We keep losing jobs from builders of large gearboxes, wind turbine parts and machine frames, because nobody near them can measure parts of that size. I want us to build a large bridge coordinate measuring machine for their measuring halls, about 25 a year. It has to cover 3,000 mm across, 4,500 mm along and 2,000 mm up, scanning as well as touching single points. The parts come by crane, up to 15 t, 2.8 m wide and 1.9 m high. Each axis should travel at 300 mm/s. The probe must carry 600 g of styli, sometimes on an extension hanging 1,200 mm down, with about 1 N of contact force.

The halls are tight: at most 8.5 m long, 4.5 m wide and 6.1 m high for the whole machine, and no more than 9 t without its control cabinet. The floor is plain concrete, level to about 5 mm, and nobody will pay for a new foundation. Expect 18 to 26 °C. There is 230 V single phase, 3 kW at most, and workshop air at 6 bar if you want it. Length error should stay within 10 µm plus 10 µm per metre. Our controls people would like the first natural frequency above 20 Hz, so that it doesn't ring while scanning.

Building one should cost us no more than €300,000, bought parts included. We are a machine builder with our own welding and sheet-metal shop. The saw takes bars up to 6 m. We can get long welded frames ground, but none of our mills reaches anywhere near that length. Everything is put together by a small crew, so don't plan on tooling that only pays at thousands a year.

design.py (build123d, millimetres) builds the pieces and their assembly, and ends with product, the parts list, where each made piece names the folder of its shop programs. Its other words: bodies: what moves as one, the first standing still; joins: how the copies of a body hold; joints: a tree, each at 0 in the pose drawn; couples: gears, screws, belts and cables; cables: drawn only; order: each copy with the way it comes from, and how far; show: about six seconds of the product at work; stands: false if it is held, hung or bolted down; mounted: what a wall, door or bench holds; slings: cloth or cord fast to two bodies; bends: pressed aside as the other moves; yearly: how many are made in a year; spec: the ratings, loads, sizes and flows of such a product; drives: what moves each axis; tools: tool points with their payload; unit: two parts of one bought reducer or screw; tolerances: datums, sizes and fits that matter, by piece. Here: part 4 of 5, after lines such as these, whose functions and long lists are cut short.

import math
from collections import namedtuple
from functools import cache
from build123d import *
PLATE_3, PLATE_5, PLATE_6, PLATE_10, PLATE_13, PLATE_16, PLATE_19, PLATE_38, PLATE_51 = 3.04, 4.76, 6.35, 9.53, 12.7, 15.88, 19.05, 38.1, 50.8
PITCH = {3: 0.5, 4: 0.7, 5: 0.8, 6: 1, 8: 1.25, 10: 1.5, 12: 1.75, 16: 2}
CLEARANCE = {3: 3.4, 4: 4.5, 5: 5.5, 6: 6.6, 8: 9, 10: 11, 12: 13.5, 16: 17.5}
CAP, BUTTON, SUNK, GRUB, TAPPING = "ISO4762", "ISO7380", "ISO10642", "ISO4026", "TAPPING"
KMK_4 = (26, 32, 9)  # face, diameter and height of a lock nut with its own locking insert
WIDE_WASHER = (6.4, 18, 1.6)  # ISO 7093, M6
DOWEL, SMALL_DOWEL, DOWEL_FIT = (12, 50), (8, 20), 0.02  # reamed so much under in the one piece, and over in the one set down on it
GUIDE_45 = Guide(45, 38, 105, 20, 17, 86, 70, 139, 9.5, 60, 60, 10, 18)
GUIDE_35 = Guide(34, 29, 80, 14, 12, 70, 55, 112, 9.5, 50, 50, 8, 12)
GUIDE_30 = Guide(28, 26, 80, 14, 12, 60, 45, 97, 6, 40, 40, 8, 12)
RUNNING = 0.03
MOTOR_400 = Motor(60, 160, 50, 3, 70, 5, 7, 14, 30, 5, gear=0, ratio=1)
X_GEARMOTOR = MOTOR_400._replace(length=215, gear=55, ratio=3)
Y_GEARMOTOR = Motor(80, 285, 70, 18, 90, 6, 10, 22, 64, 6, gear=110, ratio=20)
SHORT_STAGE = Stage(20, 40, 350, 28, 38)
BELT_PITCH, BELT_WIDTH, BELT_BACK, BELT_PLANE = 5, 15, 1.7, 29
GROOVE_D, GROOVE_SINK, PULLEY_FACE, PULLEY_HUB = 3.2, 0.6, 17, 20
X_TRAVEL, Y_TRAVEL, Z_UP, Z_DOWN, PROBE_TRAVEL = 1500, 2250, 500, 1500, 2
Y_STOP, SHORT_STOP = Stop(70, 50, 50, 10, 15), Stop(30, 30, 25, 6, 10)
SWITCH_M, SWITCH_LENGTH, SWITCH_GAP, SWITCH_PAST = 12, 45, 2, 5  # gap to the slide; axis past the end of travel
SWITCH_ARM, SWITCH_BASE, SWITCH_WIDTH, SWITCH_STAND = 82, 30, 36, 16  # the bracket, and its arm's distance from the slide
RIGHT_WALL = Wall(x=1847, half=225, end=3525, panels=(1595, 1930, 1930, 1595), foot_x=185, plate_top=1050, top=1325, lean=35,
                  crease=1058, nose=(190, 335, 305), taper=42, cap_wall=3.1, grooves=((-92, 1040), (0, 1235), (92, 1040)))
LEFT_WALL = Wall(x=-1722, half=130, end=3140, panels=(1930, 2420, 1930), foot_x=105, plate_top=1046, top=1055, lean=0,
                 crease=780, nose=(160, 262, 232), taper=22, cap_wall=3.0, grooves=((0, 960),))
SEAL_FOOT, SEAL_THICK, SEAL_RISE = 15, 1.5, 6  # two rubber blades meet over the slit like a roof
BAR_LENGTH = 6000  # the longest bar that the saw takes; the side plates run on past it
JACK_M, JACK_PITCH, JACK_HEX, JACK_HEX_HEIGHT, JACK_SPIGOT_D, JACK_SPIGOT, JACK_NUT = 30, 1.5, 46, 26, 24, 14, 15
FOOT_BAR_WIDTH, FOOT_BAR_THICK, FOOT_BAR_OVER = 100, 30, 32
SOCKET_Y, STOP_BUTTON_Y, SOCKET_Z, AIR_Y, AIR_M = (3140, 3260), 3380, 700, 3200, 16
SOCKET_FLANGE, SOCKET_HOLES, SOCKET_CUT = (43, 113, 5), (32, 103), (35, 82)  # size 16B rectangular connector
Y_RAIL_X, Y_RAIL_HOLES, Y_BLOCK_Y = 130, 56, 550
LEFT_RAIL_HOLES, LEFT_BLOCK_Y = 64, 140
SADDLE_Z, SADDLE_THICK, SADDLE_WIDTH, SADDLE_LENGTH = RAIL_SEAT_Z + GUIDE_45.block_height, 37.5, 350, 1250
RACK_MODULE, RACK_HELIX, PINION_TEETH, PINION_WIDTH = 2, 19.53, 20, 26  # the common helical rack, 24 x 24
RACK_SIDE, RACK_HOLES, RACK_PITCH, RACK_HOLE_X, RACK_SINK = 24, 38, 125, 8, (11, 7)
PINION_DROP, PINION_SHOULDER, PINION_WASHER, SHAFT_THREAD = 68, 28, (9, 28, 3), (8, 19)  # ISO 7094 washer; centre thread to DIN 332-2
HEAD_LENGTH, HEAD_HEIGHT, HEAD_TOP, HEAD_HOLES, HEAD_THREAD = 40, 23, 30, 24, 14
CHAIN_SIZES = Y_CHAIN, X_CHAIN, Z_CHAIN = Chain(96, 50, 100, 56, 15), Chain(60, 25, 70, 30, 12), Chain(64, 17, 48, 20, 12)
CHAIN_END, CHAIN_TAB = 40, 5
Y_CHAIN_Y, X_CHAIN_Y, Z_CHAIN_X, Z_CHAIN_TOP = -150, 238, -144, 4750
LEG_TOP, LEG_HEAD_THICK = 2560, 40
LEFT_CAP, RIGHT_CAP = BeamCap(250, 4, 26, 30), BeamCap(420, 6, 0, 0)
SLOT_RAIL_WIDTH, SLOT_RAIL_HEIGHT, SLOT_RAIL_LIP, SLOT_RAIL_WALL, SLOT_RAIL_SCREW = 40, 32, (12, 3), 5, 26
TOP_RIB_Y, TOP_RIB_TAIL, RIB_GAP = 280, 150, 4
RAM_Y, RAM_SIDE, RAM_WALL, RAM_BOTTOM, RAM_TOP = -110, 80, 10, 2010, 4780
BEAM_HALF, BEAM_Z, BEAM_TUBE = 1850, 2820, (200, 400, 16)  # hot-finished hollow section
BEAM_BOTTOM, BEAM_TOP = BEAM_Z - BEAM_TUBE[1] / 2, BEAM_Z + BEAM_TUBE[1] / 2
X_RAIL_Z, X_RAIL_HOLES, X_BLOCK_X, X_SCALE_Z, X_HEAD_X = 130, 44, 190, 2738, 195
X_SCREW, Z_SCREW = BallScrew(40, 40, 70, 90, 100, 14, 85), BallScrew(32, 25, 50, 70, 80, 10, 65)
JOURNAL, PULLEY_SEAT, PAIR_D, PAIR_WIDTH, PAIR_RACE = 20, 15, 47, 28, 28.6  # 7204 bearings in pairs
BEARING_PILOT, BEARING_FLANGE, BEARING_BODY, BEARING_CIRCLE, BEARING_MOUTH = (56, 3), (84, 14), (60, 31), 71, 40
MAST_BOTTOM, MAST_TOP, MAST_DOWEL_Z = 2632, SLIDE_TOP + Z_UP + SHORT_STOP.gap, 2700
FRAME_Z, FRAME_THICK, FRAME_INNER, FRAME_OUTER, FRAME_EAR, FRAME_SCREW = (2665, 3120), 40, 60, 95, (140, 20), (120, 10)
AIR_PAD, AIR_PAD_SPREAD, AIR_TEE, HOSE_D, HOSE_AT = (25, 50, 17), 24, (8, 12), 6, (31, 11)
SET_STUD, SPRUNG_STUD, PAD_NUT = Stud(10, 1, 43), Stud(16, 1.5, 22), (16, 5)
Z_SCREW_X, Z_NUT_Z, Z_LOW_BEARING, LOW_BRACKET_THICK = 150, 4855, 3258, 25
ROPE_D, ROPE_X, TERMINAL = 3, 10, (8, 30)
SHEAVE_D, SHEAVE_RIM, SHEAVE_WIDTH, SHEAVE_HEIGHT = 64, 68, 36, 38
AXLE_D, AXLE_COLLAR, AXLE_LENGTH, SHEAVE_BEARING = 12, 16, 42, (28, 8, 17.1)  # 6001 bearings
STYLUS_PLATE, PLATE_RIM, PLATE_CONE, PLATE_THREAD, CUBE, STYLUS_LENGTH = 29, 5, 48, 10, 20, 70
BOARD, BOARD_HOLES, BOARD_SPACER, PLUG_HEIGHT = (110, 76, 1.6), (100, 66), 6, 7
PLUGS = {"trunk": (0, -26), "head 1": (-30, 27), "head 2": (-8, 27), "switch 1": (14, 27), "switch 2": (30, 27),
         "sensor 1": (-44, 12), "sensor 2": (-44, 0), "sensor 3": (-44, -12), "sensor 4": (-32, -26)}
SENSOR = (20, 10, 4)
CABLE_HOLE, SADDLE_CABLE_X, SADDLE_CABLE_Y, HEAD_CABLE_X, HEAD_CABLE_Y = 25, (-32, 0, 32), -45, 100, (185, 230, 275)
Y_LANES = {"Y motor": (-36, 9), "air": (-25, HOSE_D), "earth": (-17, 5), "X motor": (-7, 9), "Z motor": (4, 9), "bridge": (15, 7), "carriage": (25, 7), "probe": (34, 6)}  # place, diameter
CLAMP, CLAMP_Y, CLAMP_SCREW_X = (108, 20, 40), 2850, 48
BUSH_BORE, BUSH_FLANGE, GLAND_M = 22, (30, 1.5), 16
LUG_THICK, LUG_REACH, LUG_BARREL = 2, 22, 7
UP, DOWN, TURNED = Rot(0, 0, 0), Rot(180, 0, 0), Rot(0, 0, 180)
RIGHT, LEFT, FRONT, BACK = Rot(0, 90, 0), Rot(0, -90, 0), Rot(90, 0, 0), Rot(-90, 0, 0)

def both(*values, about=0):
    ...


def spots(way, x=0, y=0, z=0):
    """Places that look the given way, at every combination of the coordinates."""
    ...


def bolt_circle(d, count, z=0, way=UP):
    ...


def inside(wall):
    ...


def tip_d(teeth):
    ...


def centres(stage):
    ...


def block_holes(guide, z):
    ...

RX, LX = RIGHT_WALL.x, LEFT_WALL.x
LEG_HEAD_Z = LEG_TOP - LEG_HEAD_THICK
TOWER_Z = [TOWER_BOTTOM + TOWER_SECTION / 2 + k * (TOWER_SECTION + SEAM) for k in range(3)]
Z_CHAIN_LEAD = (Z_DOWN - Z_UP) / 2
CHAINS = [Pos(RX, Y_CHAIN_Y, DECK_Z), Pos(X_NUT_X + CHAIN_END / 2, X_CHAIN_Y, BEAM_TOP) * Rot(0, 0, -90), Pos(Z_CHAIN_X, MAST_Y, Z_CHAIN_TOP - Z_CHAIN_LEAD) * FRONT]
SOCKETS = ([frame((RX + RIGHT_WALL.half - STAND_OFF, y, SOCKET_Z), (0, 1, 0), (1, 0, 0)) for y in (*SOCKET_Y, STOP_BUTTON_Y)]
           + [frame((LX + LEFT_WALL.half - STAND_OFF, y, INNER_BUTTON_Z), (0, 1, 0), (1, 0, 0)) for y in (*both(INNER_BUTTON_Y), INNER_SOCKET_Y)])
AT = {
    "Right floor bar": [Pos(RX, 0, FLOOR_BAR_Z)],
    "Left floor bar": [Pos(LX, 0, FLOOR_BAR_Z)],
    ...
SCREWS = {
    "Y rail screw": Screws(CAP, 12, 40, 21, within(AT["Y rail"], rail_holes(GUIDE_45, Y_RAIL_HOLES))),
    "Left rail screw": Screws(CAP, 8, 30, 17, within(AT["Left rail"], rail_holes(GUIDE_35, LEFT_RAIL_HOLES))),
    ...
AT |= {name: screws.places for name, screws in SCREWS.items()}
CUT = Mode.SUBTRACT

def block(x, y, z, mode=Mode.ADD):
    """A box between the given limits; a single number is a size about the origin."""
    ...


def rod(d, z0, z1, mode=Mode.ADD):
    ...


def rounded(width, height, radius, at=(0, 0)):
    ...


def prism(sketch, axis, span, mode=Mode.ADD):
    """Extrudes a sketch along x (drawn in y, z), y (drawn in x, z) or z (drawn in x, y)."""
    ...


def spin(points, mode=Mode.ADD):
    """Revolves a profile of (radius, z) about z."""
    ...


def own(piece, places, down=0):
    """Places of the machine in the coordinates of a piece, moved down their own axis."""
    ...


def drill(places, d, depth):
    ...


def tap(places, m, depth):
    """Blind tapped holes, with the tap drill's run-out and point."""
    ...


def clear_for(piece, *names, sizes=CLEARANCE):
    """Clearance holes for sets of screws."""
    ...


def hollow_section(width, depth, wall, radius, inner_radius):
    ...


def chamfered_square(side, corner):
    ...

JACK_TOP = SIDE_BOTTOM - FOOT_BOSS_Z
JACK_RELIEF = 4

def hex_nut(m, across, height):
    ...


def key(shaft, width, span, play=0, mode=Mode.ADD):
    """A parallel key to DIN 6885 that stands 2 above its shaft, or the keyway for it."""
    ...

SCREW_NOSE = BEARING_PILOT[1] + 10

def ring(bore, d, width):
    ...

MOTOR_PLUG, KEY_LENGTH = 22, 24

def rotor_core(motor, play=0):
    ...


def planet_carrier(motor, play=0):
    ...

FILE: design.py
def stator(motor):
    """Housing with gearbox if any, windings, power-off brake and encoder, and one plug for the hybrid cable."""
    with BuildPart() as part:
        prism(rounded(motor.flange, motor.flange, 8), "z", (0, motor.ear))
        prism(chamfered_square(motor.flange, 0.32 * motor.flange), "z", (0, motor.length - 30))
        rod(motor.flange - 4, 0, motor.length)
        rod(motor.pilot - 0.04, -motor.nose, 0)
        rod(20, motor.length, motor.length + MOTOR_PLUG)
        rod(motor.shaft + 2 * RUNNING, -motor.nose, motor.length - 20, CUT)
        rod(*rotor_core(motor, RUNNING), CUT)
        if motor.gear:
            rod(*planet_carrier(motor, RUNNING), CUT)
        drill(bolt_circle(motor.circle, 4, motor.ear), CLEARANCE[motor.m], motor.ear)
    return part.part


def output_shaft(motor, end):
    rod(motor.shaft, -motor.shaft_length, end)
    key(motor.shaft, motor.key, (1 - motor.shaft_length, KEY_LENGTH - motor.shaft_length))


def rotor(motor):
    with BuildPart() as part:
        if motor.gear:
            rod(motor.shaft, motor.gear, motor.length - 25)
        else:
            output_shaft(motor, motor.length - 25)
        rod(*rotor_core(motor))
    return part.part


def gear_shaft(motor):
    with BuildPart() as part:
        output_shaft(motor, motor.gear - 0.5)
        rod(*planet_carrier(motor))
    return part.part


@cache
def make_y_motor():
    return stator(Y_GEARMOTOR)


@cache
def make_y_rotor():
    return rotor(Y_GEARMOTOR)


@cache
def make_y_gear_shaft():
    """The screw in its end clamps the keyed pinion against its shoulder."""
    with BuildPart() as part:
        add(gear_shaft(Y_GEARMOTOR))
        rod(PINION_SHOULDER, PINION_WIDTH - PINION_DROP, -Y_GEARMOTOR.nose - 1)
        tap(spots(DOWN, z=-Y_GEARMOTOR.shaft_length), *SHAFT_THREAD)
    return part.part


@cache
def make_x_motor():
    return stator(X_GEARMOTOR)


@cache
def make_x_rotor():
    return rotor(X_GEARMOTOR)


@cache
def make_x_gear_shaft():
    return gear_shaft(X_GEARMOTOR)


@cache
def make_motor():
    return stator(MOTOR_400)


@cache
def make_rotor():
    return rotor(MOTOR_400)


def pulley(teeth, bore, hub, key_width, flanges=(-1, 1)):
    """Only the motor's pulley has flanges, so that the belt slides onto the other. The HTD grooves are drawn round"""
    face = PULLEY_FACE / 2
    with BuildPart() as part:
        rod(tip_d(teeth), -face, face)
        drill(bolt_circle(tip_d(teeth) - 2 * GROOVE_SINK, teeth, face), GROOVE_D, PULLEY_FACE)
        for side in flanges:
            rod(tip_d(teeth) + 4.5, side * face, side * (face + 1))
        rod(hub, face, PULLEY_HUB)
        rod(bore + 0.02, -PULLEY_HUB, PULLEY_HUB, CUT)
        key(bore, key_width, 2 * PULLEY_HUB, 0.03, CUT)
        drill(spots(RIGHT, hub / 2, 0, PULLEY_HUB - 5), 4, hub / 2)
    return part.part


@cache
def make_motor_pulley():
    return pulley(SHORT_STAGE.small, MOTOR_400.shaft, SHORT_STAGE.small_hub, MOTOR_400.key)


@cache
def make_screw_pulley():
    return pulley(SHORT_STAGE.large, PULLEY_SEAT, SHORT_STAGE.large_hub, 5, flanges=())


def belt(stage):
    """The belt's back, lying on the tips of both pulleys; its teeth are left off"""
    span, large, small = centres(stage), tip_d(stage.large) / 2, tip_d(stage.small) / 2
    cos = (large - small) / span
    sin = math.sqrt(1 - cos**2)
    with BuildPart() as part:
        for out, mode in ((BELT_BACK, Mode.ADD), (0, CUT)):
            big, little = large + out, small + out
            with BuildSketch():
                with BuildLine():
                    ThreePointArc((big * cos, big * sin), (-big, 0), (big * cos, -big * sin))
                    ThreePointArc((span + little * cos, little * sin), (span + little, 0), (span + little * cos, -little * sin))
                    for side in (-1, 1):
                        Line((big * cos, side * big * sin), (span + little * cos, side * little * sin))
                make_face()
            extrude(amount=BELT_WIDTH / 2, both=True, mode=mode)
    return part.part


@cache
def make_short_belt():
    return belt(SHORT_STAGE)


def chain_loop(travel, lead):
    """How far the loop's centre lies behind a chain's fixed end."""
    return (travel + 100 - lead) / 2


def cable_chain(name, size, travel, lead=0):
    loop, middle = -chain_loop(travel, lead), size.radius + size.height / 2
    with BuildPart() as part:
        for height, width, mode in ((size.height, size.width, Mode.ADD), (size.height - 6, size.width - 10, CUT)):
            with BuildSketch(Plane.YZ):
                with Locations((loop, middle)):
                    Circle(size.radius + height / 2)
                    Circle(size.radius - height / 2, mode=CUT)
                    Rectangle(2 * middle, 2 * middle, align=(Align.MIN, Align.CENTER), mode=CUT)
                for end, z in ((0, middle - size.radius), (lead, middle + size.radius)):
                    with Locations(((loop + end) / 2, z)):
                        Rectangle(end - loop, height)
            extrude(amount=width / 2, both=True, mode=mode)
        with Locations(*[(0, end - size.link * (k + 1.5), z) for end, z in ((0, middle - size.radius), (lead, middle + size.radius)) for k in range(int((end - loop) / size.link) - 1)]):
            Box(size.width - 10, 0.7 * size.link, size.height, mode=CUT)
        block(size.width, (0, 45), (0, CHAIN_TAB))
        clear_for(name, "Chain screw")
    return part.part


@cache
def make_y_chain():
    return cable_chain("Y chain", Y_CHAIN, Y_TRAVEL)


@cache
def make_x_chain():
    return cable_chain("X chain", X_CHAIN, X_TRAVEL)


@cache
def make_z_chain():
    return cable_chain("Z chain", Z_CHAIN, (Z_UP + Z_DOWN) / 2, Z_CHAIN_LEAD)


CHAIN_PLAY = 0.3


def chain_end(size):
    """End bracket that straddles a chain's last link."""
    web = size.rise - CHAIN_PLAY
    with BuildPart() as part:
        block(size.width + 6, CHAIN_END, (-web - size.height, 0))
        block(size.width + 2 * CHAIN_PLAY, CHAIN_END, (-web - size.height, -web), CUT)
        drill(spots(UP, 0, both(10)), 5, web)
    return part.part


@cache
def make_y_chain_end():
    return chain_end(Y_CHAIN)


@cache
def make_x_chain_end():
    return chain_end(X_CHAIN)


@cache
def make_chain_end():
    return chain_end(Z_CHAIN)


@cache
def make_cable_clamp():
    """Takes the pull off the sockets; its two halves are drawn as one"""
    with BuildPart() as part:
        block(*CLAMP[:2], (0, CLAMP[2]))
        for x, d in Y_LANES.values():
            drill(spots(BACK, x, CLAMP[1] / 2, Y_CHAIN.height / 2), d, CLAMP[1])
        clear_for("Cable clamp", "Clamp screw")
    return part.part


@cache
def make_cable_bush():
    with BuildPart() as part:
        rod(CABLE_HOLE - 0.2, -SADDLE_THICK, 0)
        rod(BUSH_FLANGE[0], 0, BUSH_FLANGE[1])
        rod(BUSH_BORE, -SADDLE_THICK, BUSH_FLANGE[1], CUT)
    return part.part


@cache
def make_cable_gland():
    """Bears the weight of the probe's cable in the ram."""
    with BuildPart() as part:
        with BuildSketch():
            RegularPolygon(19 / 2, 6, major_radius=False)
        extrude(amount=3.5)
        spin([(0, -8), (GLAND_M / 2, -8), (GLAND_M / 2, 0), (7.6, 0), (7.6, 5.5), (10.6, 5.5), (10.6, 19), (7.6, 25), (0, 25)])
        rod(Y_LANES["probe"][1], -8, 25, CUT)
    return part.part


@cache
def make_earth_lug():
    with BuildPart() as part:
        rod(12, 0, LUG_THICK)
        block(LUG_BARREL, (0, 12), (0, LUG_THICK))
        prism(rounded(LUG_BARREL, LUG_BARREL, 3, (0, LUG_BARREL / 2)), "y", (10, LUG_REACH))
        rod(6.4, 0, LUG_THICK, CUT)
    return part.part


def buffer(stop):
    r, length = stop.d / 2, stop.length
    with BuildPart() as part:
        spin([(0, -stop.stud), (stop.m / 2, -stop.stud), (stop.m / 2, 0), (r, 0), (r, length - 5), (r - 3, length), (0, length)])
    return part.part


@cache
def make_y_buffer():
    return buffer(Y_STOP)


@cache
def make_buffer():
    return buffer(SHORT_STOP)


SWITCH_OUT = SWITCH_STAND - SWITCH_GAP


@cache
def make_limit_switch():
    with BuildPart() as part:
        rod(SWITCH_M, SWITCH_OUT - SWITCH_LENGTH, SWITCH_OUT - 1)
        rod(SWITCH_M - 1.6, 0, SWITCH_OUT)
    return part.part


@cache
def make_switch_nut():
    return hex_nut(SWITCH_M, 18, 6)


@cache
def make_rope_terminal():
    with BuildPart() as part:
        rod(6, -12, 0)
        rod(TERMINAL[0], 0, TERMINAL[1])
        for side in (-1, 1):  # spanner flats
            block(TERMINAL[0], (3.5 * side, TERMINAL[0] * side), (4, 12), CUT)
    return part.part


def socket_flange():
    prism(rounded(*SOCKET_FLANGE[:2], 4), "z", (0, SOCKET_FLANGE[2]))
    drill(spots(UP, both(SOCKET_HOLES[0] / 2), both(SOCKET_HOLES[1] / 2), SOCKET_FLANGE[2]), CLEARANCE[4], SOCKET_FLANGE[2])
    prism(rounded(SOCKET_CUT[0] - 2, SOCKET_CUT[1] - 2, 2), "z", (-PLATE_16 - 6, 0))


@cache
def make_socket():
    with BuildPart() as part:
        socket_flange()
        prism(hollow_section(SOCKET_FLANGE[0], 92, 4, 5, 2), "z", (0, 29))
        block(6, (34, 44), (0, 22))
    return part.part


@cache
def make_signal_socket():
    return make_socket()


AIR_TAIL = 26


@cache
def make_air_coupling():
    """Plug for a quick coupling outside, push-in fitting inside."""
    with BuildPart() as part:
        with BuildSketch():
            RegularPolygon(11, 6, major_radius=False)
        extrude(amount=8)
        spin([(0, 28), (5, 28), (5, 19), (6, 18), (6, 16), (4.7, 15), (4.7, 12), (6, 11), (6, 0), (AIR_M / 2, 0), (AIR_M / 2, -PLATE_16), (6.5, -PLATE_16), (6.5, -AIR_TAIL), (0, -AIR_TAIL)])
        rod(HOSE_D, -AIR_TAIL, 28, CUT)
    return part.part


@cache
def make_stop_button():
    with BuildPart() as part:
        socket_flange()
        spin([(0, 0), (20, 0), (20, 30), (11, 30), (11, 42), (20, 44), (20, 52), (12, 57), (0, 58)])
    return part.part


@cache
def make_weight_guide_washer():
    return ring(*WIDE_WASHER)


@cache
def make_sheave_spacer():
    return ring(AXLE_D + 0.2, AXLE_COLLAR, (AXLE_LENGTH - SHEAVE_WIDTH) / 2)


@cache
def make_board_spacer():
    return ring(3.2, 6, BOARD_SPACER)


@cache
def make_temperature_sensor():
    with BuildPart() as part:
        block(SENSOR[1], SENSOR[0], (0, SENSOR[2]))
    return part.part


# ---------------------------------------------------------------- Pieces

STEEL, BEAM_STEEL, PANEL_STEEL, SCREW_STEEL = "mild steel S235", "structural steel S355", "steel DC01", "steel C45"
SHEET_ALLOY, PROFILE_ALLOY, PLATE_ALLOY = "aluminium 5052-H32", "aluminium 6063-T6", "aluminium 6061-T6"
WHITE, DARK, PRIMER, BLACKENED, ANODISED = "#eef0f2 paint", "#303134 paint", "#8c9095 paint", "blackened steel", "aluminium"

WALL_FRAMES = ["Right floor bar", "Left floor bar", "Right rib", "Left rib", "Deck", "Trough wall", "Bay floor", "Right rail bar", "Rack bar", "Left rail bar", "Right side plate",
               "Socket side plate", "Left side plate", "Button side plate", "Right rear plate", "Right front plate", "Left end plate", "Right foot bar", "Left foot bar"]
LEG_FRAMES = ["Leg side", "Leg web", "Leg pad", "Wide leg head", "Shoe", "Jaw", "Slim leg tube", "Gusset", "Slim leg head"]
LEG_COVERS = ["Saddle cover", "Wide leg outer shell", "Wide leg inner shell", "Slim leg outer shell", "Slim leg inner shell"]
FRONT_PANELS, REAR_PANELS = ([f"{side} middle panel", f"{side} side panel"] for side in ("Front", "Rear"))
BEAM_CAPS = ["Left beam cap", "Right beam cap"]
MADE = [
    (STEEL, PRIMER, [*WALL_FRAMES, *LEG_FRAMES, "Beam foot", "X bar", "Top rib", "Bottom rib", "Saddle", "Counterweight"]),
    (BEAM_STEEL, PRIMER, ["Beam"]),
    (STEEL, BLACKENED, ["Pedestal", "Flexure clamp", "Stop angle"]),
    ("spring steel", BLACKENED, ["Flexure"]),
    (SCREW_STEEL, BLACKENED, ["Bearing housing", "Floating housing", "Sheave axle"]),
    (STEEL, "zinc steel", ["Foot", "X chain driver", "Chain driver", "Switch bracket", "Motor bar"]),
    (SCREW_STEEL, "zinc steel", ["Jack screw"]),
    ("stainless steel 420", "stainless steel", ["Stylus plate"]),
    (PANEL_STEEL, WHITE, ["Wall panel", "Short panel", "Socket panel", "Front button panel", "Rear button panel", "Long panel"]),
    (SHEET_ALLOY, WHITE, [*LEG_COVERS, *FRONT_PANELS, *REAR_PANELS, "Tower shell", "Tower lid"]),
    (SHEET_ALLOY, DARK, ["Front soffit", "Rear soffit", "Tower band"]),
    (PROFILE_ALLOY, WHITE, ["Right skirt", "Left skirt", "Right band", "Left band", "Tower spine"]),
    (PROFILE_ALLOY, DARK, ["Lip", "Slot rail"]),
    (PROFILE_ALLOY, ANODISED, ["Mast", "Front girder", "Wide shell pad"]),
    (PLATE_ALLOY, ANODISED, ["Saddle spacer", "Shoe spacer", "Carriage spacer", "Arm spacer", "Chain post", "Drive housing", "Saddle frame", "Drive bulkhead", "Tail bulkhead",
                             "X nut bracket", "Carriage", "Mast foot plate", "Mast head plate", "Z nut bracket", "Z bearing bracket", "Sheave cheek", "Sheave",
                             "Front rib", "Bearing frame", "Head arm", "Slide", "Ram cap"]),
    (PLATE_ALLOY, "#303134 anodised aluminium", ["Probe flange"]),
    ("ABS", "#eef0f2 plastic", ["Right wall cap", "Left wall cap", *BEAM_CAPS]),
    ("PA12", "#303134 plastic", ["Top collar", "Ram collar", "Plough", "Outer shell pad", "Inner shell pad"]),
    ("acetal (POM)", "white plastic", ["Weight guide"]),
    ("felt", "dark grey felt", ["Wiper"]),
    ("FR4", "green plastic", ["Junction board"]),
]


def thread(male, m, places, depth, pitch=None):
    """Threads that run down the axes of the places."""
    return [{"male": male, "d": m, "pitch": pitch or PITCH[m], "from": point(at), "to": point(at * Pos(0, 0, -depth))} for at in places]


def point(place):
    return [round(v, 2) for v in place.position]


def bought(name, material, finish, grams, threads=()):
    return {"bought": name, "material": material, "finish": finish, "grams": grams} | ({"threads": threads} if threads else {})


def guide_pieces(axis, size, guide, holes, rail_grams, block_grams):
    name = f"profile rail guide, size {size}, {holes * guide.pitch} long, preloaded ball blocks with end seals"
    return {f"{axis} rail": bought(name, "bearing steel 100Cr6", "steel", round(rail_grams * holes * guide.pitch)),
            f"{axis} block": bought(name, "bearing steel 100Cr6", "steel", block_grams, thread(False, guide.m, block_holes(guide, guide.block_height), guide.thread))}


def motor_pieces(names, motor, rating, grams):
    """Housing, rotor and, on a gearmotor, the output shaft."""
    name = f"AC servo motor 230 V {rating}, 3000 rpm, with 24 V power-off brake, absolute encoder and thermal protector"
    name += f", on low-backlash planetary gearbox {motor.ratio}:1" * bool(motor.gear)
    return {piece: bought(name, *((SCREW_STEEL, "steel") if k else (PLATE_ALLOY, "black paint")), grams[k]) for k, piece in enumerate(names)}


def pad_piece(stud, mount, grams):
    end = FRAME_INNER - RAM_SIDE / 2 + stud.length
    return bought(f"porous carbon air bearing {AIR_PAD[0]} x {AIR_PAD[1]} on {mount} M{stud.m} x {stud.pitch}, with hose tee", PLATE_ALLOY, "black paint", grams,
                  thread(True, stud.m, [Pos(0, 0, end)], stud.length, stud.pitch))


def insert_threads(name, depth):
    _, m, _, grip, places = SCREWS[name]
    return thread(False, m, own("Ram", places[-2:] if name == "Driver screw" else places, grip), depth)


def screw_pieces(axis, size, length, nut, grams):
    name = f"ground ball screw {size.d} x {size.lead} with preloaded {nut}, ends machined"
    ends = [Pos(0, 0, -SCREW_NOSE) * DOWN, Pos(0, 0, length + SCREW_NOSE)]
    return {f"{axis} screw": bought(name, "alloy steel 42CrMo4", "steel", grams[0], thread(True, JOURNAL, ends, SCREW_NOSE - BEARING_PILOT[1], 1)),
            f"{axis} nut": bought(name, "bearing steel 100Cr6", "steel", grams[1])}


def pulley_piece(teeth, bore, hub, grams):
    return bought(f"timing pulley HTD {teeth}-5M-15, bore {bore} with keyway", PLATE_ALLOY, "aluminium", grams, thread(False, 4, spots(RIGHT, hub / 2, 0, PULLEY_HUB - 5), (hub - bore) / 2 - 2))


def buffer_piece(stop, grams):
    return bought(f"cellular polyurethane buffer {stop.d} x {stop.length} with M{stop.m} stud", "TPU", "yellow plastic", grams, thread(True, stop.m, [Pos(0, 0, -stop.stud) * DOWN], stop.stud))


def chain_end_piece(size, grams):
    return bought(f"end bracket with strain relief for cable chain {size.width} x {size.height}", "PA6", "black plastic", grams, thread(False, 5, spots(UP, 0, both(10)), size.rise - CHAIN_PLAY))


RACK_SET = f"ground helical rack, module {RACK_MODULE}, {RACK_HOLES * RACK_PITCH} long, with preloaded split pinion of {PINION_TEETH} teeth"
SOCKET_HOUSING = "rectangular connector, size 16B bulkhead housing"
PROBE_HEAD = "active scanning probe head 24 V, three force coils and displacement sensors, motor-set taring spring, stylus receiver with 120 N magnet and release coil"
BEARING_PAIR = "angular contact ball bearings 7204 B-2RS, matched pair"
BELLOWS = ("fabric", "#3b3c3f fabric")
BOUGHT = {
    **guide_pieces("Y", 45, GUIDE_45, Y_RAIL_HOLES, 10.4, 2730),
    **guide_pieces("Left", 35, GUIDE_35, LEFT_RAIL_HOLES, 6.3, 1450),
    **guide_pieces("X", 30, GUIDE_30, X_RAIL_HOLES, 4.5, 880),
    **motor_pieces(("Y motor", "Y rotor", "Y gear shaft"), Y_GEARMOTOR, "1 kW 3.2 Nm", (5500, 900, 900)),
    **motor_pieces(("X motor", "X rotor", "X gear shaft"), X_GEARMOTOR, "400 W 1.27 Nm", (2000, 400, 250)),
    **motor_pieces(("Motor", "Rotor"), MOTOR_400, "400 W 1.27 Nm", (1400, 400)),
    **screw_pieces("X", X_SCREW, 2 * BEAM_HALF, "flanged nut", (34000, 2200)),
    **screw_pieces("Z", Z_SCREW, MAST_TOP - Z_LOW_BEARING, "nut in a radially floating flange", (12400, 900)),
    "Y rack": bought(RACK_SET, SCREW_STEEL, "steel", 19000),
    "Y pinion": bought(RACK_SET, "case-hardening steel 16MnCr5", "steel", 210),
    "Pinion washer": bought("extra large washer ISO 7094 M8", STEEL, "zinc steel", 13),
    "Ram": bought(f"lapped ceramic air bearing guide tube {RAM_SIDE} x {RAM_SIDE} x {RAM_WALL}, {RAM_TOP - RAM_BOTTOM} long, with thread inserts", "silicon carbide", "#aeb0b3 ceramic", 24000,
                  [t for name, depth in (("Ram screw", RAM_WALL), ("Driver screw", RAM_WALL), ("Ram cap screw", 14), ("Probe flange screw", 14)) for t in insert_threads(name, depth)]),
    "Set pad": pad_piece(SET_STUD, "ball stud", 75),
    "Sprung pad": pad_piece(SPRUNG_STUD, "190 N disc spring stud", 85),
    "Pad nut": {"bought": f"ISO4035 M{SET_STUD.m}x{SET_STUD.pitch}"},
    "Air coupling": bought(f"bulkhead air coupling M{AIR_M} x 1.5 for {HOSE_D} mm hose", "brass C360", "nickel", 45, thread(True, AIR_M, [Pos(0, 0, -PLATE_16) * DOWN], PLATE_16, 1.5)),
    "Bearing nut": bought("self-locking slotted nut KMK 4, M20 x 1", SCREW_STEEL, BLACKENED, 30, thread(False, JOURNAL, [Pos(0, 0, KMK_4[2])], KMK_4[2], 1)),
    "Bearing inner rings": bought(BEARING_PAIR, "bearing steel 100Cr6", "steel", 70),
    "Bearing outer rings": bought(BEARING_PAIR, "bearing steel 100Cr6", "steel", 150),
    "Sheave bearing inner": {"bought": "BEARING 6001"},
    "Sheave bearing outer": {"bought": "BEARING 6001"},
    "Motor pulley": pulley_piece(SHORT_STAGE.small, MOTOR_400.shaft, SHORT_STAGE.small_hub, 45),
    "Screw pulley": pulley_piece(SHORT_STAGE.large, PULLEY_SEAT, SHORT_STAGE.large_hub, 180),
    "Short belt": bought(f"timing belt HTD {SHORT_STAGE.belt}-5M-15", "rubber CR", "black rubber", 20),
    **{f"{axis} scale": bought(f"linear scale in adhesive track, measuring length {length}", "stainless steel 304", "brass", round(0.4 * length))
       for axis, length in (("Y", 2 * Y_TRAVEL), ("X", 2 * X_TRAVEL))},
    "Z scale": bought(f"glass-ceramic linear scale in adhesive track, fixed at its lower end, measuring length {Z_UP + Z_DOWN}", "glass", "brass", 520),
    "Read head": bought("optical linear encoder read head 5 V, 0.1 micrometre", PLATE_ALLOY, "black paint", 40, thread(False, 4, spots(UP, 0, both(HEAD_HOLES / 2)), HEAD_THREAD)),
    **{f"{axis} chain": bought(f"cable chain {size.width} x {size.height}, radius {size.radius}, {axis} length", "PA6", "black plastic", grams)
       for axis, size, grams in zip("YXZ", CHAIN_SIZES, (4200, 1200, 650))},
    "Y chain end": chain_end_piece(Y_CHAIN, 85),
    "X chain end": chain_end_piece(X_CHAIN, 42),
    "Chain end": chain_end_piece(Z_CHAIN, 42),
    "Cable clamp": bought("split strain relief cable clamp, eight ways", "PA6", "black plastic", 80),
    "Cable bush": bought(f"flanged grommet bush {BUSH_BORE} x {CABLE_HOLE} x {SADDLE_THICK}", "PA6", "black plastic", 5),
    "Cable gland": {"bought": f"GLAND M{GLAND_M}"},
    "Earth lug": bought("earth ring terminal M6 for 6 mm2, with toothed washer", "copper", "tin", 5),
    "Y buffer": buffer_piece(Y_STOP, 110),
    "Buffer": buffer_piece(SHORT_STOP, 22),
    "Limit switch": bought("inductive proximity switch M12, 24 V, PNP, normally closed, range 4 on all metals", "brass C360", "nickel", 25,
                           thread(True, SWITCH_M, [Pos(0, 0, SWITCH_OUT - 1)], SWITCH_LENGTH - 1, 1)),
    "Switch nut": {"bought": "ISO4035 M12x1"},
    "Jack nut": bought("thin hexagon nut ISO 8675 M30 x 1.5", SCREW_STEEL, "zinc steel", 110, thread(False, JACK_M, [Pos(0, 0, JACK_NUT)], JACK_NUT, JACK_PITCH)),
    "Anchor": bought("floor anchor M16 with wide washer and nut", SCREW_STEEL, "zinc steel", 140),
    "Dowel": {"bought": "ISO2338 {}x{}".format(*DOWEL)},
    "Small dowel": {"bought": "ISO2338 {}x{}".format(*SMALL_DOWEL)},
    "Pull dowel": bought("hardened dowel pin ISO 8735 {} x {}, with pull thread and air flat".format(*DOWEL), "bearing steel 100Cr6", "steel", 40),
    "Diamond pin": bought("diamond locating pin {} x {}".format(*DOWEL), "tool steel O1", "steel", 36),
    "Lip seal": bought("self-adhesive sealing lip profile, cut to length", "rubber NBR", "black rubber", 300),
    "Rope terminal": bought("swaged stud terminal M6 for 3 mm wire rope", "stainless steel 316", "stainless steel", 12, thread(True, 6, [Pos(0, 0, -12) * DOWN], 12)),
    "Wall bellows": bought("pleated way cover, coated fabric on PVC frames", *BELLOWS, 9000),
    "Top bellows": bought("flat pleated way cover 280 wide, coated fabric", *BELLOWS, 700),
    "Bottom bellows": bought("flat pleated way cover 150 wide, coated fabric", *BELLOWS, 400),
    "Socket": bought(f"{SOCKET_HOUSING} with three screened 8-way modules, 400 V 16 A, and an earth module", "aluminium A380", "grey paint", 300),
    "Signal socket": bought(f"{SOCKET_HOUSING} with keyed 72-way insert, 250 V 10 A", "aluminium A380", "grey paint", 260),
    "Stop button": bought("emergency stop button 24 V, two normally closed contacts, on mounting plate", "PA6", "red plastic", 150),
    "Weight guide washer": bought("wide washer ISO 7093 M6", STEEL, "zinc steel", 2.8),
    "Sheave spacer": bought("spacer ring 16 x 12.2 x 3", STEEL, "zinc steel", 2),
    "Board spacer": bought("spacer sleeve 6 x 3.2 x 6", "PA6", "white plastic", 0.2),
    "Temperature sensor": bought("surface temperature sensor Pt1000 with built-in converter, 24 V, RS-485", PLATE_ALLOY, "aluminium", 3),
    "Probe head": bought(PROBE_HEAD, PLATE_ALLOY, "#a4a6a9 paint", 1500),
    "Probe Z stage": bought(PROBE_HEAD, PLATE_ALLOY, "aluminium", 250),
    "Probe Y stage": bought(PROBE_HEAD, PLATE_ALLOY, "aluminium", 150),
    "Probe X stage": bought(PROBE_HEAD, PLATE_ALLOY, DARK, 160),
    "Magnet": bought(PROBE_HEAD, STEEL, "nickel", 170),
    "Stylus cube": bought("stylus cube 20, five-way, M5", "titanium grade 2", "steel", 32,
                          thread(False, 5, own("Stylus cube", AT["Stylus"]), 7) + thread(True, 5, [Pos(0, 0, CUBE / 2 + 8)], 8)),
    "Stylus": bought("stylus M5, ruby ball 8 on carbide, 70 long", "stainless steel 304", "stainless steel", 16, thread(True, 5, [Pos(0, 0, -5.5) * DOWN], 5.5)),
    **{name: {"bought": f"{kind} {'' if kind == TAPPING else 'M'}{m}x{length}"} for name, (kind, m, length, _, _) in SCREWS.items()},
}
PIECES = {name: {"folder": name.lower().replace(" ", "_"), "material": material, "finish": finish} for material, finish, names in MADE for name in names} | BOUGHT
PIECES["Y gear shaft"]["threads"] = thread(False, SHAFT_THREAD[0], spots(DOWN, z=-Y_GEARMOTOR.shaft_length), SHAFT_THREAD[1])
PIECES["Jack screw"]["threads"] = thread(True, JACK_M, [Pos(0, 0, JACK_TOP)], JACK_TOP - JACK_HEX_HEIGHT - JACK_RELIEF, JACK_PITCH)
for bar, wall in (("Right foot bar", RIGHT_WALL), ("Left foot bar", LEFT_WALL)):
    PIECES[bar]["threads"] = thread(False, JACK_M, spots(UP, both(wall.foot_x)), FOOT_BAR_THICK, JACK_PITCH)


def copies(*names):
    """Copies by name: "Jaw" for all, "Jaw-2" for one, "Buffer-3..4" for a run."""
    found = []
    for name in names:
        piece, _, run = name.partition("-")
        first, _, last = run.partition("..")
        found += [f"{piece}-{k}" for k in range(int(first or 1), int(last or first or len(AT[piece])) + 1)]
    return found


def join(how, first, second):
    """Joins each copy to its fellow, or several to one."""
    a, b = (copies(*([side] if isinstance(side, str) else side)) for side in (first, second))
    count = max(len(a), len(b))
    return [[a[k * len(a) // count], b[k * len(b) // count], how] for k in range(count)]


# ---------------------------------------------------------------- Bodies and joins

BODIES = {
    "walls": [],
    "bridge": copies(
        "Y block", "Left block", "Saddle", "Drive housing", "Y motor", "Read head-1..2", "Saddle spacer", "Shoe spacer", "Chain post", "Y chain end", "Plough",
        "Motor bar-1..2", "Wide shell pad", "Outer shell pad", "Inner shell pad", "Cable bush", "Earth lug-2..3", "Earth screw-2..3",
        *LEG_FRAMES, *LEG_COVERS, "Saddle frame", "Flexure", "Flexure clamp", "Dowel", "Diamond pin", "Pull dowel", "Small dowel-1..2", "Beam", "Beam foot", "X bar", "X rail", "X scale",
        "X chain", "Stop angle", "Top rib", "Bottom rib", "Front rib", "Front girder", "Drive bulkhead", "Tail bulkhead", "Bearing housing-1", "Floating housing-1",
        "Bearing outer rings-1..2", "Short belt-1", "X motor", "Slot rail", "Top bellows", "Bottom bellows",
        "Front soffit", "Rear soffit", *FRONT_PANELS, *REAR_PANELS, *BEAM_CAPS, "Junction board-2",
        "Buffer-1..2", "Switch bracket-3..4", "Switch bracket screw-5..8", "Limit switch-3..4", "Switch nut-5..8",
        "Board spacer-5..8", "Board screw-5..8", "Temperature sensor-3..6", "X rail screw", "Saddle screw", "Shoe screw", "Saddle head screw", "Shoe head screw", "Plough screw",
        "Chain screw-3..4", "Saddle chain screw", "Housing bolt", "Y motor screw", "Motor screw-1..4", "Leg bolt", "Frame screw",
        "Saddle cover screw", "Shell screw", "Flexure screw", "Beam bolt", "Rear beam bolt", "Bulkhead screw", "Girder screw", "Stop angle screw", "Bearing screw-1..8",
        "Slot rail screw", "Rib screw", "Soffit screw", "Cover top screw", "Cover bottom screw", "Beam cap screw"),
    "carriage": copies(
        "X block", "Carriage", "Small dowel-3", "Read head-3..4", "Carriage spacer", "Arm spacer", "Head arm", "X nut", "X nut bracket", "X chain end", "X chain driver",
        "Mast", "Mast foot plate", "Mast head plate", "Bearing frame", "Set pad", "Sprung pad", "Pad nut",
        "Z chain", "Z bearing bracket", "Bearing housing-2", "Floating housing-2", "Bearing outer rings-3..4", "Short belt-2", "Motor", "Top collar", "Ram collar",
        "Wiper", "Sheave cheek", "Sheave axle", "Sheave bearing inner", "Tower shell", "Tower spine", "Tower band", "Tower lid", "Sheave spacer", "Motor bar-3..4",
        "Buffer-3..4", "Switch bracket-5..6", "Switch bracket screw-9..12", "Limit switch-5..6", "Switch nut-9..12", "Earth lug-4", "Earth screw-4",
        "Junction board-3", "Board spacer-9..12", "Board screw-9..12", "Temperature sensor-8", "Bearing frame screw", "Arm screw", "Arm head screw", "Carriage screw",
        "Carriage head screw", "Chain screw-5..6", "Driver screw-1..4", "Motor screw-5..8", "Bearing screw-9..12", "Low bearing screw", "X nut screw", "X bracket screw",
        "Low bracket screw", "Mast screw", "Mast foot screw", "Mast head screw", "Cheek screw", "Axle screw", "Top collar screw", "Ram collar screw", "Tower screw", "Spine screw"),
    "ram": copies(
        "Ram", "Z scale", "Temperature sensor-7", "Slide", "Ram cap", "Z nut", "Z nut bracket", "Chain end", "Chain driver", "Cable gland", "Rope terminal-1..2", "Probe flange",
        "Probe head", "Driver screw-5..8", "Z nut screw", "Z bracket screw", "Ram screw", "Ram cap screw", "Probe flange screw", "Probe grub screw"),
    "counterweight": copies("Counterweight", "Weight guide", "Weight guide washer", "Weight guide screw", "Rope terminal-3..4"),
    "front sheave": copies("Sheave-1", "Sheave bearing outer-1..2"),
    "rear sheave": copies("Sheave-2", "Sheave bearing outer-3..4"),
    "y pinion": copies("Y gear shaft", "Y pinion", "Pinion washer", "Pinion screw"),
    "y rotor": copies("Y rotor"),
    "x screw": copies("X screw", "Bearing inner rings-1..2", "Bearing nut-1..2", "Screw pulley-1", "Pulley grub screw-3"),
    "x gear": copies("X gear shaft", "Motor pulley-1", "Pulley grub screw-1"),
    "x rotor": copies("X rotor"),
    "z screw": copies("Z screw", "Bearing inner rings-3..4", "Bearing nut-3..4", "Screw pulley-2", "Pulley grub screw-4"),
    "z rotor": copies("Rotor", "Motor pulley-2", "Pulley grub screw-2"),
    "probe z": copies("Probe Z stage"),
    "probe y": copies("Probe Y stage"),
    "probe x": copies("Probe X stage", "Magnet", "Stylus plate", "Stylus cube", "Stylus"),
}

RIGHT_PLATES, LEFT_PLATES, RIGHT_BARS = ["Right side plate", "Socket side plate"], ["Left side plate", "Button side plate"], ["Right rail bar", "Rack bar"]
JOINS = [
    # MAG welds, the butt joints bevelled. Each frame is stress-relieved at 600 C and straightened, and only then are its seats ground, all of one plane in one set-up.
    *join("weld", ["Right side plate-1", "Right side plate-3"], ["Right side plate-2", "Socket side plate"]),
    *join("weld", ["Left side plate-1", "Button side plate-1"], ["Left side plate-2", "Button side plate-2"]),

    *join("weld", ["Right rib"] * 2, RIGHT_PLATES), *join("weld", ["Left rib"] * 2, [f"{plate}-{k}" for plate in LEFT_PLATES for k in (2, 1)]),
    *join("weld", ["Bay floor-2", "Bay floor-1"] * 2, RIGHT_PLATES),
    *join("weld", "Right rib", "Right floor bar"), *join("weld", "Right rib", "Deck"), *join("weld", "Trough wall", "Deck"), *join("weld", "Trough wall", RIGHT_BARS),
    *join("weld", RIGHT_PLATES, "Right floor bar"), *join("weld", RIGHT_PLATES, "Deck"), *join("weld", RIGHT_PLATES, RIGHT_BARS),
    *join("weld", RIGHT_PLATES, ["Right front plate", "Right rear plate"] * 2), *join("weld", RIGHT_PLATES, ["Right foot bar"] * 2),
    *join("weld", "Left rib", "Left floor bar"), *join("weld", "Left rib", "Left rail bar"),
    *join("weld", LEFT_PLATES, "Left floor bar"), *join("weld", LEFT_PLATES, "Left rail bar"),
    *join("weld", LEFT_PLATES, ["Left end plate"] * 2), *join("weld", LEFT_PLATES, ["Left foot bar-2", "Left foot bar-1"] * 2),
    *join("weld", "Leg side", "Wide leg head"), *join("weld", "Leg web", "Wide leg head"), *join("weld", "Leg side", ["Leg web"] * 2), *join("weld", "Leg side", "Leg pad"),
    *join("weld", "Jaw", ["Shoe", "Slim leg tube"]), *join("weld", ["Slim leg tube", "Gusset"], "Slim leg head"), *join("weld", "Gusset", "Slim leg tube"),
    *join("weld", ["Beam foot", "X bar", "Top rib", "Bottom rib"], "Beam"),
    # TIG welds, ground flush
    *join("weld", "Tower shell-5..6", "Tower lid"), *join("weld", "Front rib", "Front girder"),
    # Adhesive and structural tape
    *join("glue", "Wide shell pad", "Leg side"), *join("glue", ["Outer shell pad", "Inner shell pad"], "Slim leg tube"), *join("glue", "Cable bush", ["Saddle", "Wide leg head"]),
    *join("glue", "Tower spine", "Tower shell"), *join("glue", "Tower band", "Tower shell-1..4"), *join("glue", "Wiper", "Ram collar"),
    *join("glue", ["Y scale", "X scale", "Z scale"], ["Right rail bar", "Left rail bar", "X bar-2", "Ram"]), *join("glue", "Lip", "Lip seal"),
    *join("glue", "Temperature sensor", ["Right rail bar"] * 2 + ["X bar-2", "X bar-2", "X bar-1", "Leg side-2", "Ram", "Mast"] + ["Left rail bar"] * 2),
    *join("glue", "Wide shell pad", ["Wide leg inner shell", "Wide leg outer shell"]),
    *join("glue", ["Outer shell pad", "Inner shell pad"], ["Slim leg outer shell", "Slim leg inner shell"]),
    *join("glue", "Wall bellows", ["Right rear plate", "Right front plate"]), *join("glue", "Wall bellows", "Saddle frame"),
    *join("glue", ["Top bellows", "Bottom bellows"], ["Drive bulkhead", "Tail bulkhead"] * 2), *join("glue", ["Top bellows", "Bottom bellows"], ["Top collar", "Ram collar"]),
    # Pins and bearing rings
    *join("press", ["Dowel", "Diamond pin"], ["Saddle", "Slim leg head", "Wide leg head", "Saddle"]), *join("press", "Small dowel", ["Beam", "Beam", "Carriage"]),
    *join("press", "Pull dowel", ["Beam foot-2", "Wide leg head"]),
    *join("press", "Sheave bearing outer", "Sheave"), *join("press", "Sheave bearing inner", "Sheave axle"),
    *join("press", ["Bearing outer rings-1", "Bearing outer rings-3"], "Bearing housing"), *join("press", "Bearing inner rings", ["X screw", "Z screw"]),
    # The walls' weight keeps the jack screws in the anchored feet; the magnet holds the stylus plate with 120 N, until its coil releases it
    *join("rests", "Jack screw", "Foot"), *join("magnet", "Stylus plate", "Magnet"),
]

# ---------------------------------------------------------------- Order of assembly

EAST, WEST, BEHIND, AHEAD, OVER, UNDER = (1, 0, 0), (-1, 0, 0), (0, 1, 0), (0, -1, 0), (0, 0, 1), (0, 0, -1)


def put(way, travel, *names):
    return [{"put": [name for entry in names for name in ([entry] if entry[0] == "@" else copies(entry))], "from": list(way), "travel": travel}]


def first(name):
    return [{"put": copies(name)}]


def each(way, travel, *names):
    """One step a copy, for copies that touch each other."""
    return [step for name in copies(*names) for step in put(way, travel, name)]


def axial(travel, *names, way=OVER):
    """Copies that come in along one of their own axes; those that come the same way share a step."""
    steps = {}
    for name in copies(*names):
        piece, k = name.split("-")
        at = AT[piece][int(k) - 1]
        steps.setdefault(tuple(round(v, 4) + 0 for v in (at * Pos(way)).position - at.position), []).append(name)
    return [step for direction, group in steps.items() for step in put(direction, travel, *group)]


def hang(*names):
    """Panels that are offered up from the side and dropped into their groove."""
    return [{"put": step["put"], "path": [[0, 0, 10], [90 * step["from"][0], 0, 0]]} for step in axial(0, *names, way=EAST)]


def drive_in(*names):
    return [step for name in names for step in axial(SCREWS[name.partition("-")[0]].length + 5, name)]


def group(name, *steps):
    return [{"group": name, "steps": [step for some in steps for step in some]}]


def wrap(name):
    return [{"put": copies(name), "in_place": "threaded"}]


def jacks(numbers):
    return [step for k in numbers for step in group(f"jack {k}", first(f"Jack screw-{k}"), put(OVER, 60, f"Jack nut-{k}")) + put(UNDER, 50, f"@jack {k}")]


def lips(k, side):
    """Two lips with their seal, which is lifted over the side plate."""
    return (group(f"lips {k}", first(f"Lip seal-{k}"), each(OVER, 20, f"Lip-{2 * k - 1}..{2 * k}"))
            + [{"put": [f"@lips {k}"], "path": [[0, 0, 2 * SEAL_THICK], [130 * side, 0, 0]]}])


def read_head(k, way, spacer, screws):
    return put(way, 10, spacer) + put(way, 10, f"Read head-{k}") + drive_in(screws)


def stop(k):
    """Buffer, bracket and switch of one end of an axis."""
    pair = f"{2 * k - 1}..{2 * k}"
    return (axial(20, f"Y buffer-{k}" if k < 3 else f"Buffer-{k - 2}") + axial(10, f"Switch bracket-{k}") + drive_in(f"Switch bracket screw-{pair}")
            + axial(25, f"Limit switch-{k}", way=UNDER) + axial(35, f"Switch nut-{pair}"))


def earth(k):
    return axial(10, f"Earth lug-{k}") + drive_in(f"Earth screw-{k}")


def board(k):
    run = f"{4 * k - 3}..{4 * k}"
    return axial(10, f"Board spacer-{run}") + axial(10, f"Junction board-{k}") + drive_in(f"Board screw-{run}")


def bearing(k):
    housing = f"{'Bearing' if k % 2 else 'Floating'} housing-{(k + 1) // 2}"
    return group(f"bearing {k}", first(housing), axial(PAIR_WIDTH + 5, f"Bearing outer rings-{k}", f"Bearing inner rings-{k}", way=UNDER))


def belt_stage(k, motor, screws, *parts):
    return (axial(45, *parts) + axial(10, f"Motor bar-{2 * k - 1}..{2 * k}") + axial(motor.length + 40, screws)
            + axial(35, f"Motor pulley-{k}", way=UNDER) + axial(40, f"Screw pulley-{k}")
            + drive_in(f"Pulley grub screw-{k}", f"Pulley grub screw-{k + 2}") + wrap(f"Short belt-{k}"))


def tower_section(k):
    pair, screws = f"{2 * k - 1}..{2 * k}", drive_in(f"Spine screw-{4 * k - 3}..{4 * k}")
    if k == len(TOWER_Z):
        return group(f"tower {k}", first("Tower lid"), put(UNDER, 20, f"Tower shell-{pair}"), put(AHEAD, 20, f"Tower spine-{k}"), screws)
    return group(f"tower {k}", first(f"Tower spine-{k}"), put(BEHIND, 20, f"Tower shell-{pair}"), screws, put(OVER, 40, f"Tower band-{pair}"))


RIGHT_WALL_STEPS = group(
    "right wall", first("Right floor bar"), put(OVER, 50, "Right rib", "Bay floor"), put(OVER, 50, "Deck"), put(OVER, 50, "Trough wall"), put(OVER, 50, *RIGHT_BARS),
    each(WEST, 50, "Right side plate-1..2"), each(EAST, 50, "Right side plate-3", "Socket side plate"),
    put(BEHIND, 50, "Right rear plate"), put(AHEAD, 50, "Right front plate"), put(UNDER, 50, "Right foot bar"), jacks(range(1, 5)),
    put(OVER, 200, "Y rail", "Y rack"), drive_in("Y rail screw", "Rack screw"), put(OVER, 200, "Y scale-1", "Temperature sensor-1..2"),
    put(AHEAD, 2500, "Y block-1", "Y block-3"), put(BEHIND, 2500, "Y block-2", "Y block-4"),
    put(OVER, 400, "Y chain"), drive_in("Chain screw-1..2"), put(OVER, 400, "Cable clamp"), drive_in("Clamp screw"), earth(1),
    axial(35, "Socket", "Signal socket-1", "Stop button-1", "Air coupling"), drive_in("Socket screw-1..12"), board(1))
LEFT_WALL_STEPS = group(
    "left wall", first("Left floor bar"), put(OVER, 50, "Left rib"), put(OVER, 50, "Left rail bar"), each(WEST, 50, "Left side plate"), each(EAST, 50, "Button side plate"),
    put(BEHIND, 50, "Left end plate-1"), put(AHEAD, 50, "Left end plate-2"), put(UNDER, 50, "Left foot bar"), jacks(range(5, 9)),
    put(OVER, 200, "Left rail"), drive_in("Left rail screw"), put(OVER, 200, "Y scale-2", "Temperature sensor-9..10"), put(AHEAD, 2500, "Left block-1"), put(BEHIND, 2500, "Left block-2"),
    axial(35, "Signal socket-2", "Stop button-2..3"), drive_in("Socket screw-13..24"))
SADDLE_STEPS = group(
    "saddle", first("Saddle"), put(OVER, 30, "Dowel-1", "Diamond pin"), read_head(1, UNDER, "Saddle spacer", "Saddle head screw"),
    put(UNDER, 10, "Chain post"), put(UNDER, 10, "Y chain end"), drive_in("Saddle chain screw"), put(OVER, 45, "Cable bush-1..3"), earth(2),
    group("y drive", first("Drive housing"), put(OVER, 75, "Y motor", "Y rotor", "Y gear shaft"), axial(Y_GEARMOTOR.length + 30, "Y motor screw"),
          put(UNDER, 30, "Y pinion"), put(UNDER, 10, "Pinion washer"), drive_in("Pinion screw")),
    put(UNDER, 320, "@y drive"), drive_in("Housing bolt"))
PEDESTAL_STEPS = [step for k in (1, 2) for step in group(f"pedestal {k}", first(f"Pedestal-{k}"), stop(k)) + put(OVER, 200, f"@pedestal {k}")]
WIDE_LEG_STEPS = group(
    "wide leg", first("Wide leg head"), put(UNDER, 50, "Leg web"), put(WEST, 50, "Leg side-1"), put(EAST, 50, "Leg side-2"), put(UNDER, 50, "Leg pad"),
    put(OVER, 30, "Dowel-3"), put(OVER, 45, "Cable bush-4..6"), put(EAST, 10, "Temperature sensor-6", "Wide shell pad-3..4"), put(WEST, 10, "Wide shell pad-1..2"))
SHOE_STEPS = group(
    "shoe", first("Shoe"), put(OVER, 20, "Jaw-1"), read_head(2, UNDER, "Shoe spacer", "Shoe head screw"),
    put(EAST, 40, "Flexure"), put(EAST, 40, "Flexure clamp-1"), drive_in("Flexure screw-1..2"), put(OVER, 20, "Plough"), drive_in("Plough screw"))
SLIM_LEG_STEPS = group(
    "slim leg", first("Slim leg head"), put(UNDER, 50, "Slim leg tube"), put(UNDER, 50, "Gusset"), put(UNDER, 20, "Jaw-2"), put(OVER, 30, "Dowel-2"),
    put(WEST, 10, "Outer shell pad"), put(EAST, 10, "Inner shell pad"))
RAM_STEPS = group(
    "ram", first("Ram"), put(EAST, 10, "Z scale"), put(UNDER, 130, "Temperature sensor-7"), put(OVER, 20, "Ram cap"), drive_in("Ram cap screw"), put(OVER, 15, "Cable gland"),
    put(OVER, 20, "Rope terminal-1..2"), put(BEHIND, 20, "Slide"), drive_in("Ram screw"), put(AHEAD, 20, "Z nut bracket"), drive_in("Z bracket screw"))
FRAME_STEPS = [step for k, run in ((1, "1..4"), (2, "5..8")) for step in
               group(f"frame {k}", first(f"Bearing frame-{k}"), axial(50, f"Set pad-{run}", way=UNDER), axial(30, f"Sprung pad-{run}", way=UNDER), axial(15, f"Pad nut-{run}"))
               + put(AHEAD, 30, f"@frame {k}")]
MAST_STEPS = group(
    "mast", first("Mast"), FRAME_STEPS, drive_in("Bearing frame screw"), stop(5), put(EAST, 10, "Temperature sensor-8"), RAM_STEPS, put(OVER, 1300, "@ram"),
    group("head arm", first("Head arm"), read_head(4, WEST, "Arm spacer", "Arm head screw")), put(EAST, 60, "@head arm"), drive_in("Arm screw"),
    put(WEST, 80, "Z chain"), drive_in("Chain screw-5..6"), put(AHEAD, 50, "Chain end"), put(AHEAD, 20, "Chain driver"), drive_in("Driver screw-5..8"),
    group("counterweight", first("Counterweight"), axial(15, "Weight guide"), axial(5, "Weight guide washer"), drive_in("Weight guide screw"), put(OVER, 25, "Rope terminal-3..4")),
    put(UNDER, 1100, "@counterweight"), put(OVER, 1700, "Z screw", "Z nut"), drive_in("Z nut screw"),
    bearing(3), put(OVER, 90, "@bearing 3"), axial(60, "Bearing nut-3"), bearing(4), put(UNDER, 60, "@bearing 4"), axial(20, "Bearing nut-4"),
    put(UNDER, 30, "Z bearing bracket"), drive_in("Low bracket screw", "Low bearing screw"), put(OVER, 2350, "Top collar"), drive_in("Top collar screw"),
    group("head plate", first("Mast head plate"), stop(6),
          group("sheaves", first("Sheave cheek-1"),
                *[group(f"sheave {k}", first(f"Sheave-{k}"), put(WEST, 15, f"Sheave bearing outer-{2 * k - 1}", f"Sheave bearing inner-{2 * k - 1}"), put(EAST, 45, f"Sheave axle-{k}"),
                        put(EAST, 15, f"Sheave bearing outer-{2 * k}", f"Sheave bearing inner-{2 * k}"), axial(10, f"Sheave spacer-{2 * k - 1}..{2 * k}"))
                  + put(EAST, 10, f"@sheave {k}") for k in (1, 2)],
                put(EAST, 10, "Sheave cheek-2"), drive_in("Axle screw")),
          put(OVER, 20, "@sheaves"), drive_in("Cheek screw")),
    put(OVER, 90, "@head plate"), drive_in("Mast head screw", "Bearing screw-9..12"), belt_stage(2, MOTOR_400, "Motor screw-5..8", "Motor", "Rotor"), board(3), earth(4),
    put(UNDER, 660, "Mast foot plate"), drive_in("Mast foot screw"))
BEAM_STEPS = group(
    "beam", first("Beam"), put(AHEAD, 30, "X bar"), put(UNDER, 30, "Beam foot", "Bottom rib"), put(OVER, TOP_RIB_TAIL + 10, "Top rib"),
    axial(20, "Small dowel-1..2"), put(AHEAD, 40, "X rail"), drive_in("X rail screw"),
    put(AHEAD, 40, "X scale", "Temperature sensor-3..5"), put(AHEAD, 130, "X chain"), drive_in("Chain screw-3..4"),
    put(EAST, 1700, "X block-1", "X block-3"), put(WEST, 1700, "X block-2", "X block-4"), put(AHEAD, 30, "Stop angle"), drive_in("Stop angle screw"), stop(3), stop(4), earth(3),
    group("carriage", first("Carriage"), axial(20, "Small dowel-3"), read_head(3, BEHIND, "Carriage spacer", "Carriage head screw"),
          put(BEHIND, 20, "X nut bracket"), drive_in("X bracket screw"), MAST_STEPS, put(AHEAD, 30, "@mast"), drive_in("Mast screw")),
    put(AHEAD, 250, "@carriage"), drive_in("Carriage screw"), put(OVER, 50, "X chain end"), put(OVER, 20, "X chain driver"), drive_in("Driver screw-1..4"),
    put(EAST, 2150, "X screw", "X nut"), drive_in("X nut screw"),
    bearing(1), put(EAST, 90, "@bearing 1"), axial(60, "Bearing nut-1"), bearing(2), put(WEST, 60, "@bearing 2"), axial(20, "Bearing nut-2"),
    put(EAST, 60, "Drive bulkhead"), put(WEST, 30, "Tail bulkhead"), drive_in("Bulkhead screw", "Bearing screw-1..8"),
    belt_stage(1, X_GEARMOTOR, "Motor screw-1..4", "X motor", "X rotor", "X gear shaft"), board(2),
    group("front frame", first("Front girder"), put(AHEAD, 70, "Front rib")), put(AHEAD, 200, "@front frame"), drive_in("Girder screw"),
    group("ram collar", first("Ram collar"), put(OVER, 90, "Wiper")), put(UNDER, 660, "@ram collar"), axial(150, "Ram collar screw"),
    put(OVER, 40, "Slot rail-1..2"), put(UNDER, 40, "Slot rail-3..4"), drive_in("Slot rail screw"), axial(SLOT_RAIL_WIDTH + 10, "Rib screw"), wrap("Top bellows"), wrap("Bottom bellows"),
    put(UNDER, 20, "Front soffit", "Rear soffit"), drive_in("Soffit screw"))
ORDER = [
    # The feet are set out and their anchors drilled on the bare floor; the nuts are tightened once the walls stand on them
    *first("Foot-1"), *put(OVER, 10, "Foot-2..8"), *put(OVER, 70, "Anchor"),
    *RIGHT_WALL_STEPS, *put(OVER, 70, "@right wall"), *LEFT_WALL_STEPS, *put(OVER, 70, "@left wall"),
    *SADDLE_STEPS, *put(OVER, 450, "@saddle"), *drive_in("Saddle screw"), *PEDESTAL_STEPS, *drive_in("Pedestal bolt"),
    *WIDE_LEG_STEPS, *put(OVER, 320, "@wide leg"), *drive_in("Leg bolt"),
    *SHOE_STEPS, *put(OVER, 160, "@shoe"), *drive_in("Shoe screw"), *SLIM_LEG_STEPS, *put(WEST, 40, "@slim leg"), *put(EAST, 40, "Flexure clamp-2"), *drive_in("Flexure screw-3..4"),
    *axial(40, "Right skirt-1", "Right skirt-3", "Left skirt-1", "Left skirt-3", way=EAST), *axial(40, "Right skirt-2", "Right skirt-4", "Left skirt-2", "Left skirt-4", way=EAST),
    *drive_in("Skirt screw"), *hang("Wall panel", "Short panel", "Socket panel", "Front button panel", "Rear button panel", "Long panel"), *drive_in("Panel screw"),
    *lips(1, 1), *lips(2, -1),
    *axial(70, "Right band-1", "Right band-3", "Left band-1", "Left band-3", way=WEST), *axial(70, "Right band-2", "Right band-4", "Left band-2", "Left band-4", way=WEST),
    *drive_in("Right band screw", "Left band screw"),
    *axial(40, "Right wall cap", "Left wall cap", way=BEHIND), *drive_in("Right cap screw", "Left cap screw"),
    *put(OVER, 320, "Saddle frame"), *drive_in("Frame screw"), *axial(250, "Saddle cover", way=EAST), *drive_in("Saddle cover screw"), *put(OVER, 300, "Wall bellows"),
    *put(EAST, 220, "Wide leg outer shell", "Slim leg inner shell"), *put(WEST, 220, "Wide leg inner shell", "Slim leg outer shell"), *drive_in("Shell screw"),
    *BEAM_STEPS, *put(OVER, 100, "@beam"), *drive_in("Beam bolt"), *axial(BEAM_TUBE[1] + 110, "Rear beam bolt"), *axial(BEAM_TUBE[1] + 110, "Pull dowel"),
    *put(AHEAD, 150, *FRONT_PANELS), *put(BEHIND, 250, *REAR_PANELS),
    *drive_in("Cover top screw", "Cover bottom screw"), *axial(RIGHT_CAP.length, *BEAM_CAPS, way=BEHIND), *drive_in("Beam cap screw"),
    *[step for k in (1, 2, 3) for step in
      tower_section(k) + put(OVER, 2400, f"@tower {k}") + drive_in(f"Tower screw-{2 * k - 1}..{2 * k}", f"Tower screw-{2 * k + 5}..{2 * k + 6}")],
    *put(UNDER, 20, "Probe flange"), *drive_in("Probe flange screw"), *put(UNDER, 50, "Probe head", "Probe Z stage", "Probe Y stage", "Probe X stage", "Magnet"), *drive_in("Probe grub screw"),
    *group("stylus system", first("Stylus plate"), put(UNDER, 12, "Stylus cube"), axial(10, "Stylus")), *put(UNDER, 30, "@stylus system"),
]

# ---------------------------------------------------------------- Cables

# Fixed runs are tied every 300 to adhesive bases, which are left off

POWER, DATA, SIGNAL, EARTH, AIR = "orange rubber", "green rubber", "grey rubber", "yellow rubber", "blue plastic"
BEND = 4.5  # bend radius, in cable diameters


def cable(d, finish, bend=BEND, **legs):
    """A cable along corner points, body after body, with its corners rounded."""
    corners = [(body, Vector(p)) for body, points in legs.items() for p in points]
    runs = [b - a for (_, a), (_, b) in zip(corners, corners[1:])]
    ways = [run.normalized() for run in runs]
    turns = [0, *(math.tan(math.radians(a.get_angle(b)) / 2) for a, b in zip(ways, ways[1:])), 0]
    room = [run.length / max(a + b, 1e-6) for run, a, b in zip(runs, turns, turns[1:])]
    through = []
    for k, (body, corner) in enumerate(corners):
        before, after = max(k - 1, 0), min(k, len(runs) - 1)
        cut = turns[k] * min(bend * d, room[before], room[after])
        for spot, way in ((corner - ways[before] * cut, ways[before]), (corner + ways[after] * cut, ways[after])):
            if not through or (spot - Vector(through[-1][1])).length > 1:
                through.append([body, [round(v, 1) for v in spot], [round(v, 3) for v in way]])
    return {"d": d, "finish": finish, "through": through}


def along(place, *points):
    return [tuple((place * Pos(p)).position) for p in points]


def plug(k, name, rise=45):
    """The last run of a cable, down into its plug on a junction board."""
    return along(AT["Junction board"][k - 1], *[(*PLUGS[name], BOARD[2] + z) for z in (rise, PLUG_HEIGHT)])


def socket(k, z, reach=90):
    return along(SOCKETS[k], *[(0, z, -PLATE_16 - 6 - depth) for depth in (0, reach)])


def chain_run(k, lane):
    """From the fixed end of a chain round its loop, and the moving end."""
    travel, lead = ((Y_TRAVEL, 0), (X_TRAVEL, 0), ((Z_UP + Z_DOWN) / 2, Z_CHAIN_LEAD))[k]
    radius = CHAIN_SIZES[k].radius
    low, back = CHAIN_SIZES[k].height / 2, -chain_loop(travel, lead) - radius
    high, middle = low + 2 * radius, low + radius
    corner = radius * math.tan(math.pi / 8)
    loop = [(back + radius - corner, low), (back, middle - corner), (back, middle + corner), (back + radius - corner, high)]
    return along(CHAINS[k], *[(lane, y, z) for y, z in [(0, low), *loop]]), along(CHAINS[k], (lane, lead, high))


def through_trough(plug_at, name):
    """From a socket in the rear bay, or from the air coupling, through the clamp, along the trough and round the Y chain."""
    lane, d = Y_LANES[name]
    fixed, moving = chain_run(0, lane)
    x, _, low = fixed[0]
    reach = inside(RIGHT_WALL) - 6 - lane
    start = socket(*plug_at, reach) if plug_at else along(AT["Air coupling"][0], (0, 0, -AIR_TAIL), (0, 0, -AIR_TAIL - reach))
    return d, [*start, (x, BAR_LENGTH / 2 + 50, low), (x, CLAMP_Y, low), *fixed], moving


def to_bridge(plug_at, name, bush, dx, dy=0):
    """The same, and on up through a bush in the saddle."""
    d, walls, moving = through_trough(plug_at, name)
    (x, _, high), up = moving[0], (RX + SADDLE_CABLE_X[bush] + dx, SADDLE_CABLE_Y + dy)
    return d, walls, [*moving, (x, Y_CHAIN_Y + 15, high), (*up, high), (*up, 1300)]


def up_leg(hole, dx, dy=0):
    x, y = RX + HEAD_CABLE_X + dx, HEAD_CABLE_Y[hole] + dy
    return [(x, y, LEG_HEAD_Z - 150), (x, y, LEG_TOP + 80)]


def onto_beam(lane):
    """In through the bulkhead's window above the beam."""
    return [(x, X_CHAIN_Y + lane, BEAM_TOP + X_CHAIN.height / 2) for x in (RX + HEAD_CABLE_X, BEAM_HALF - 100)]
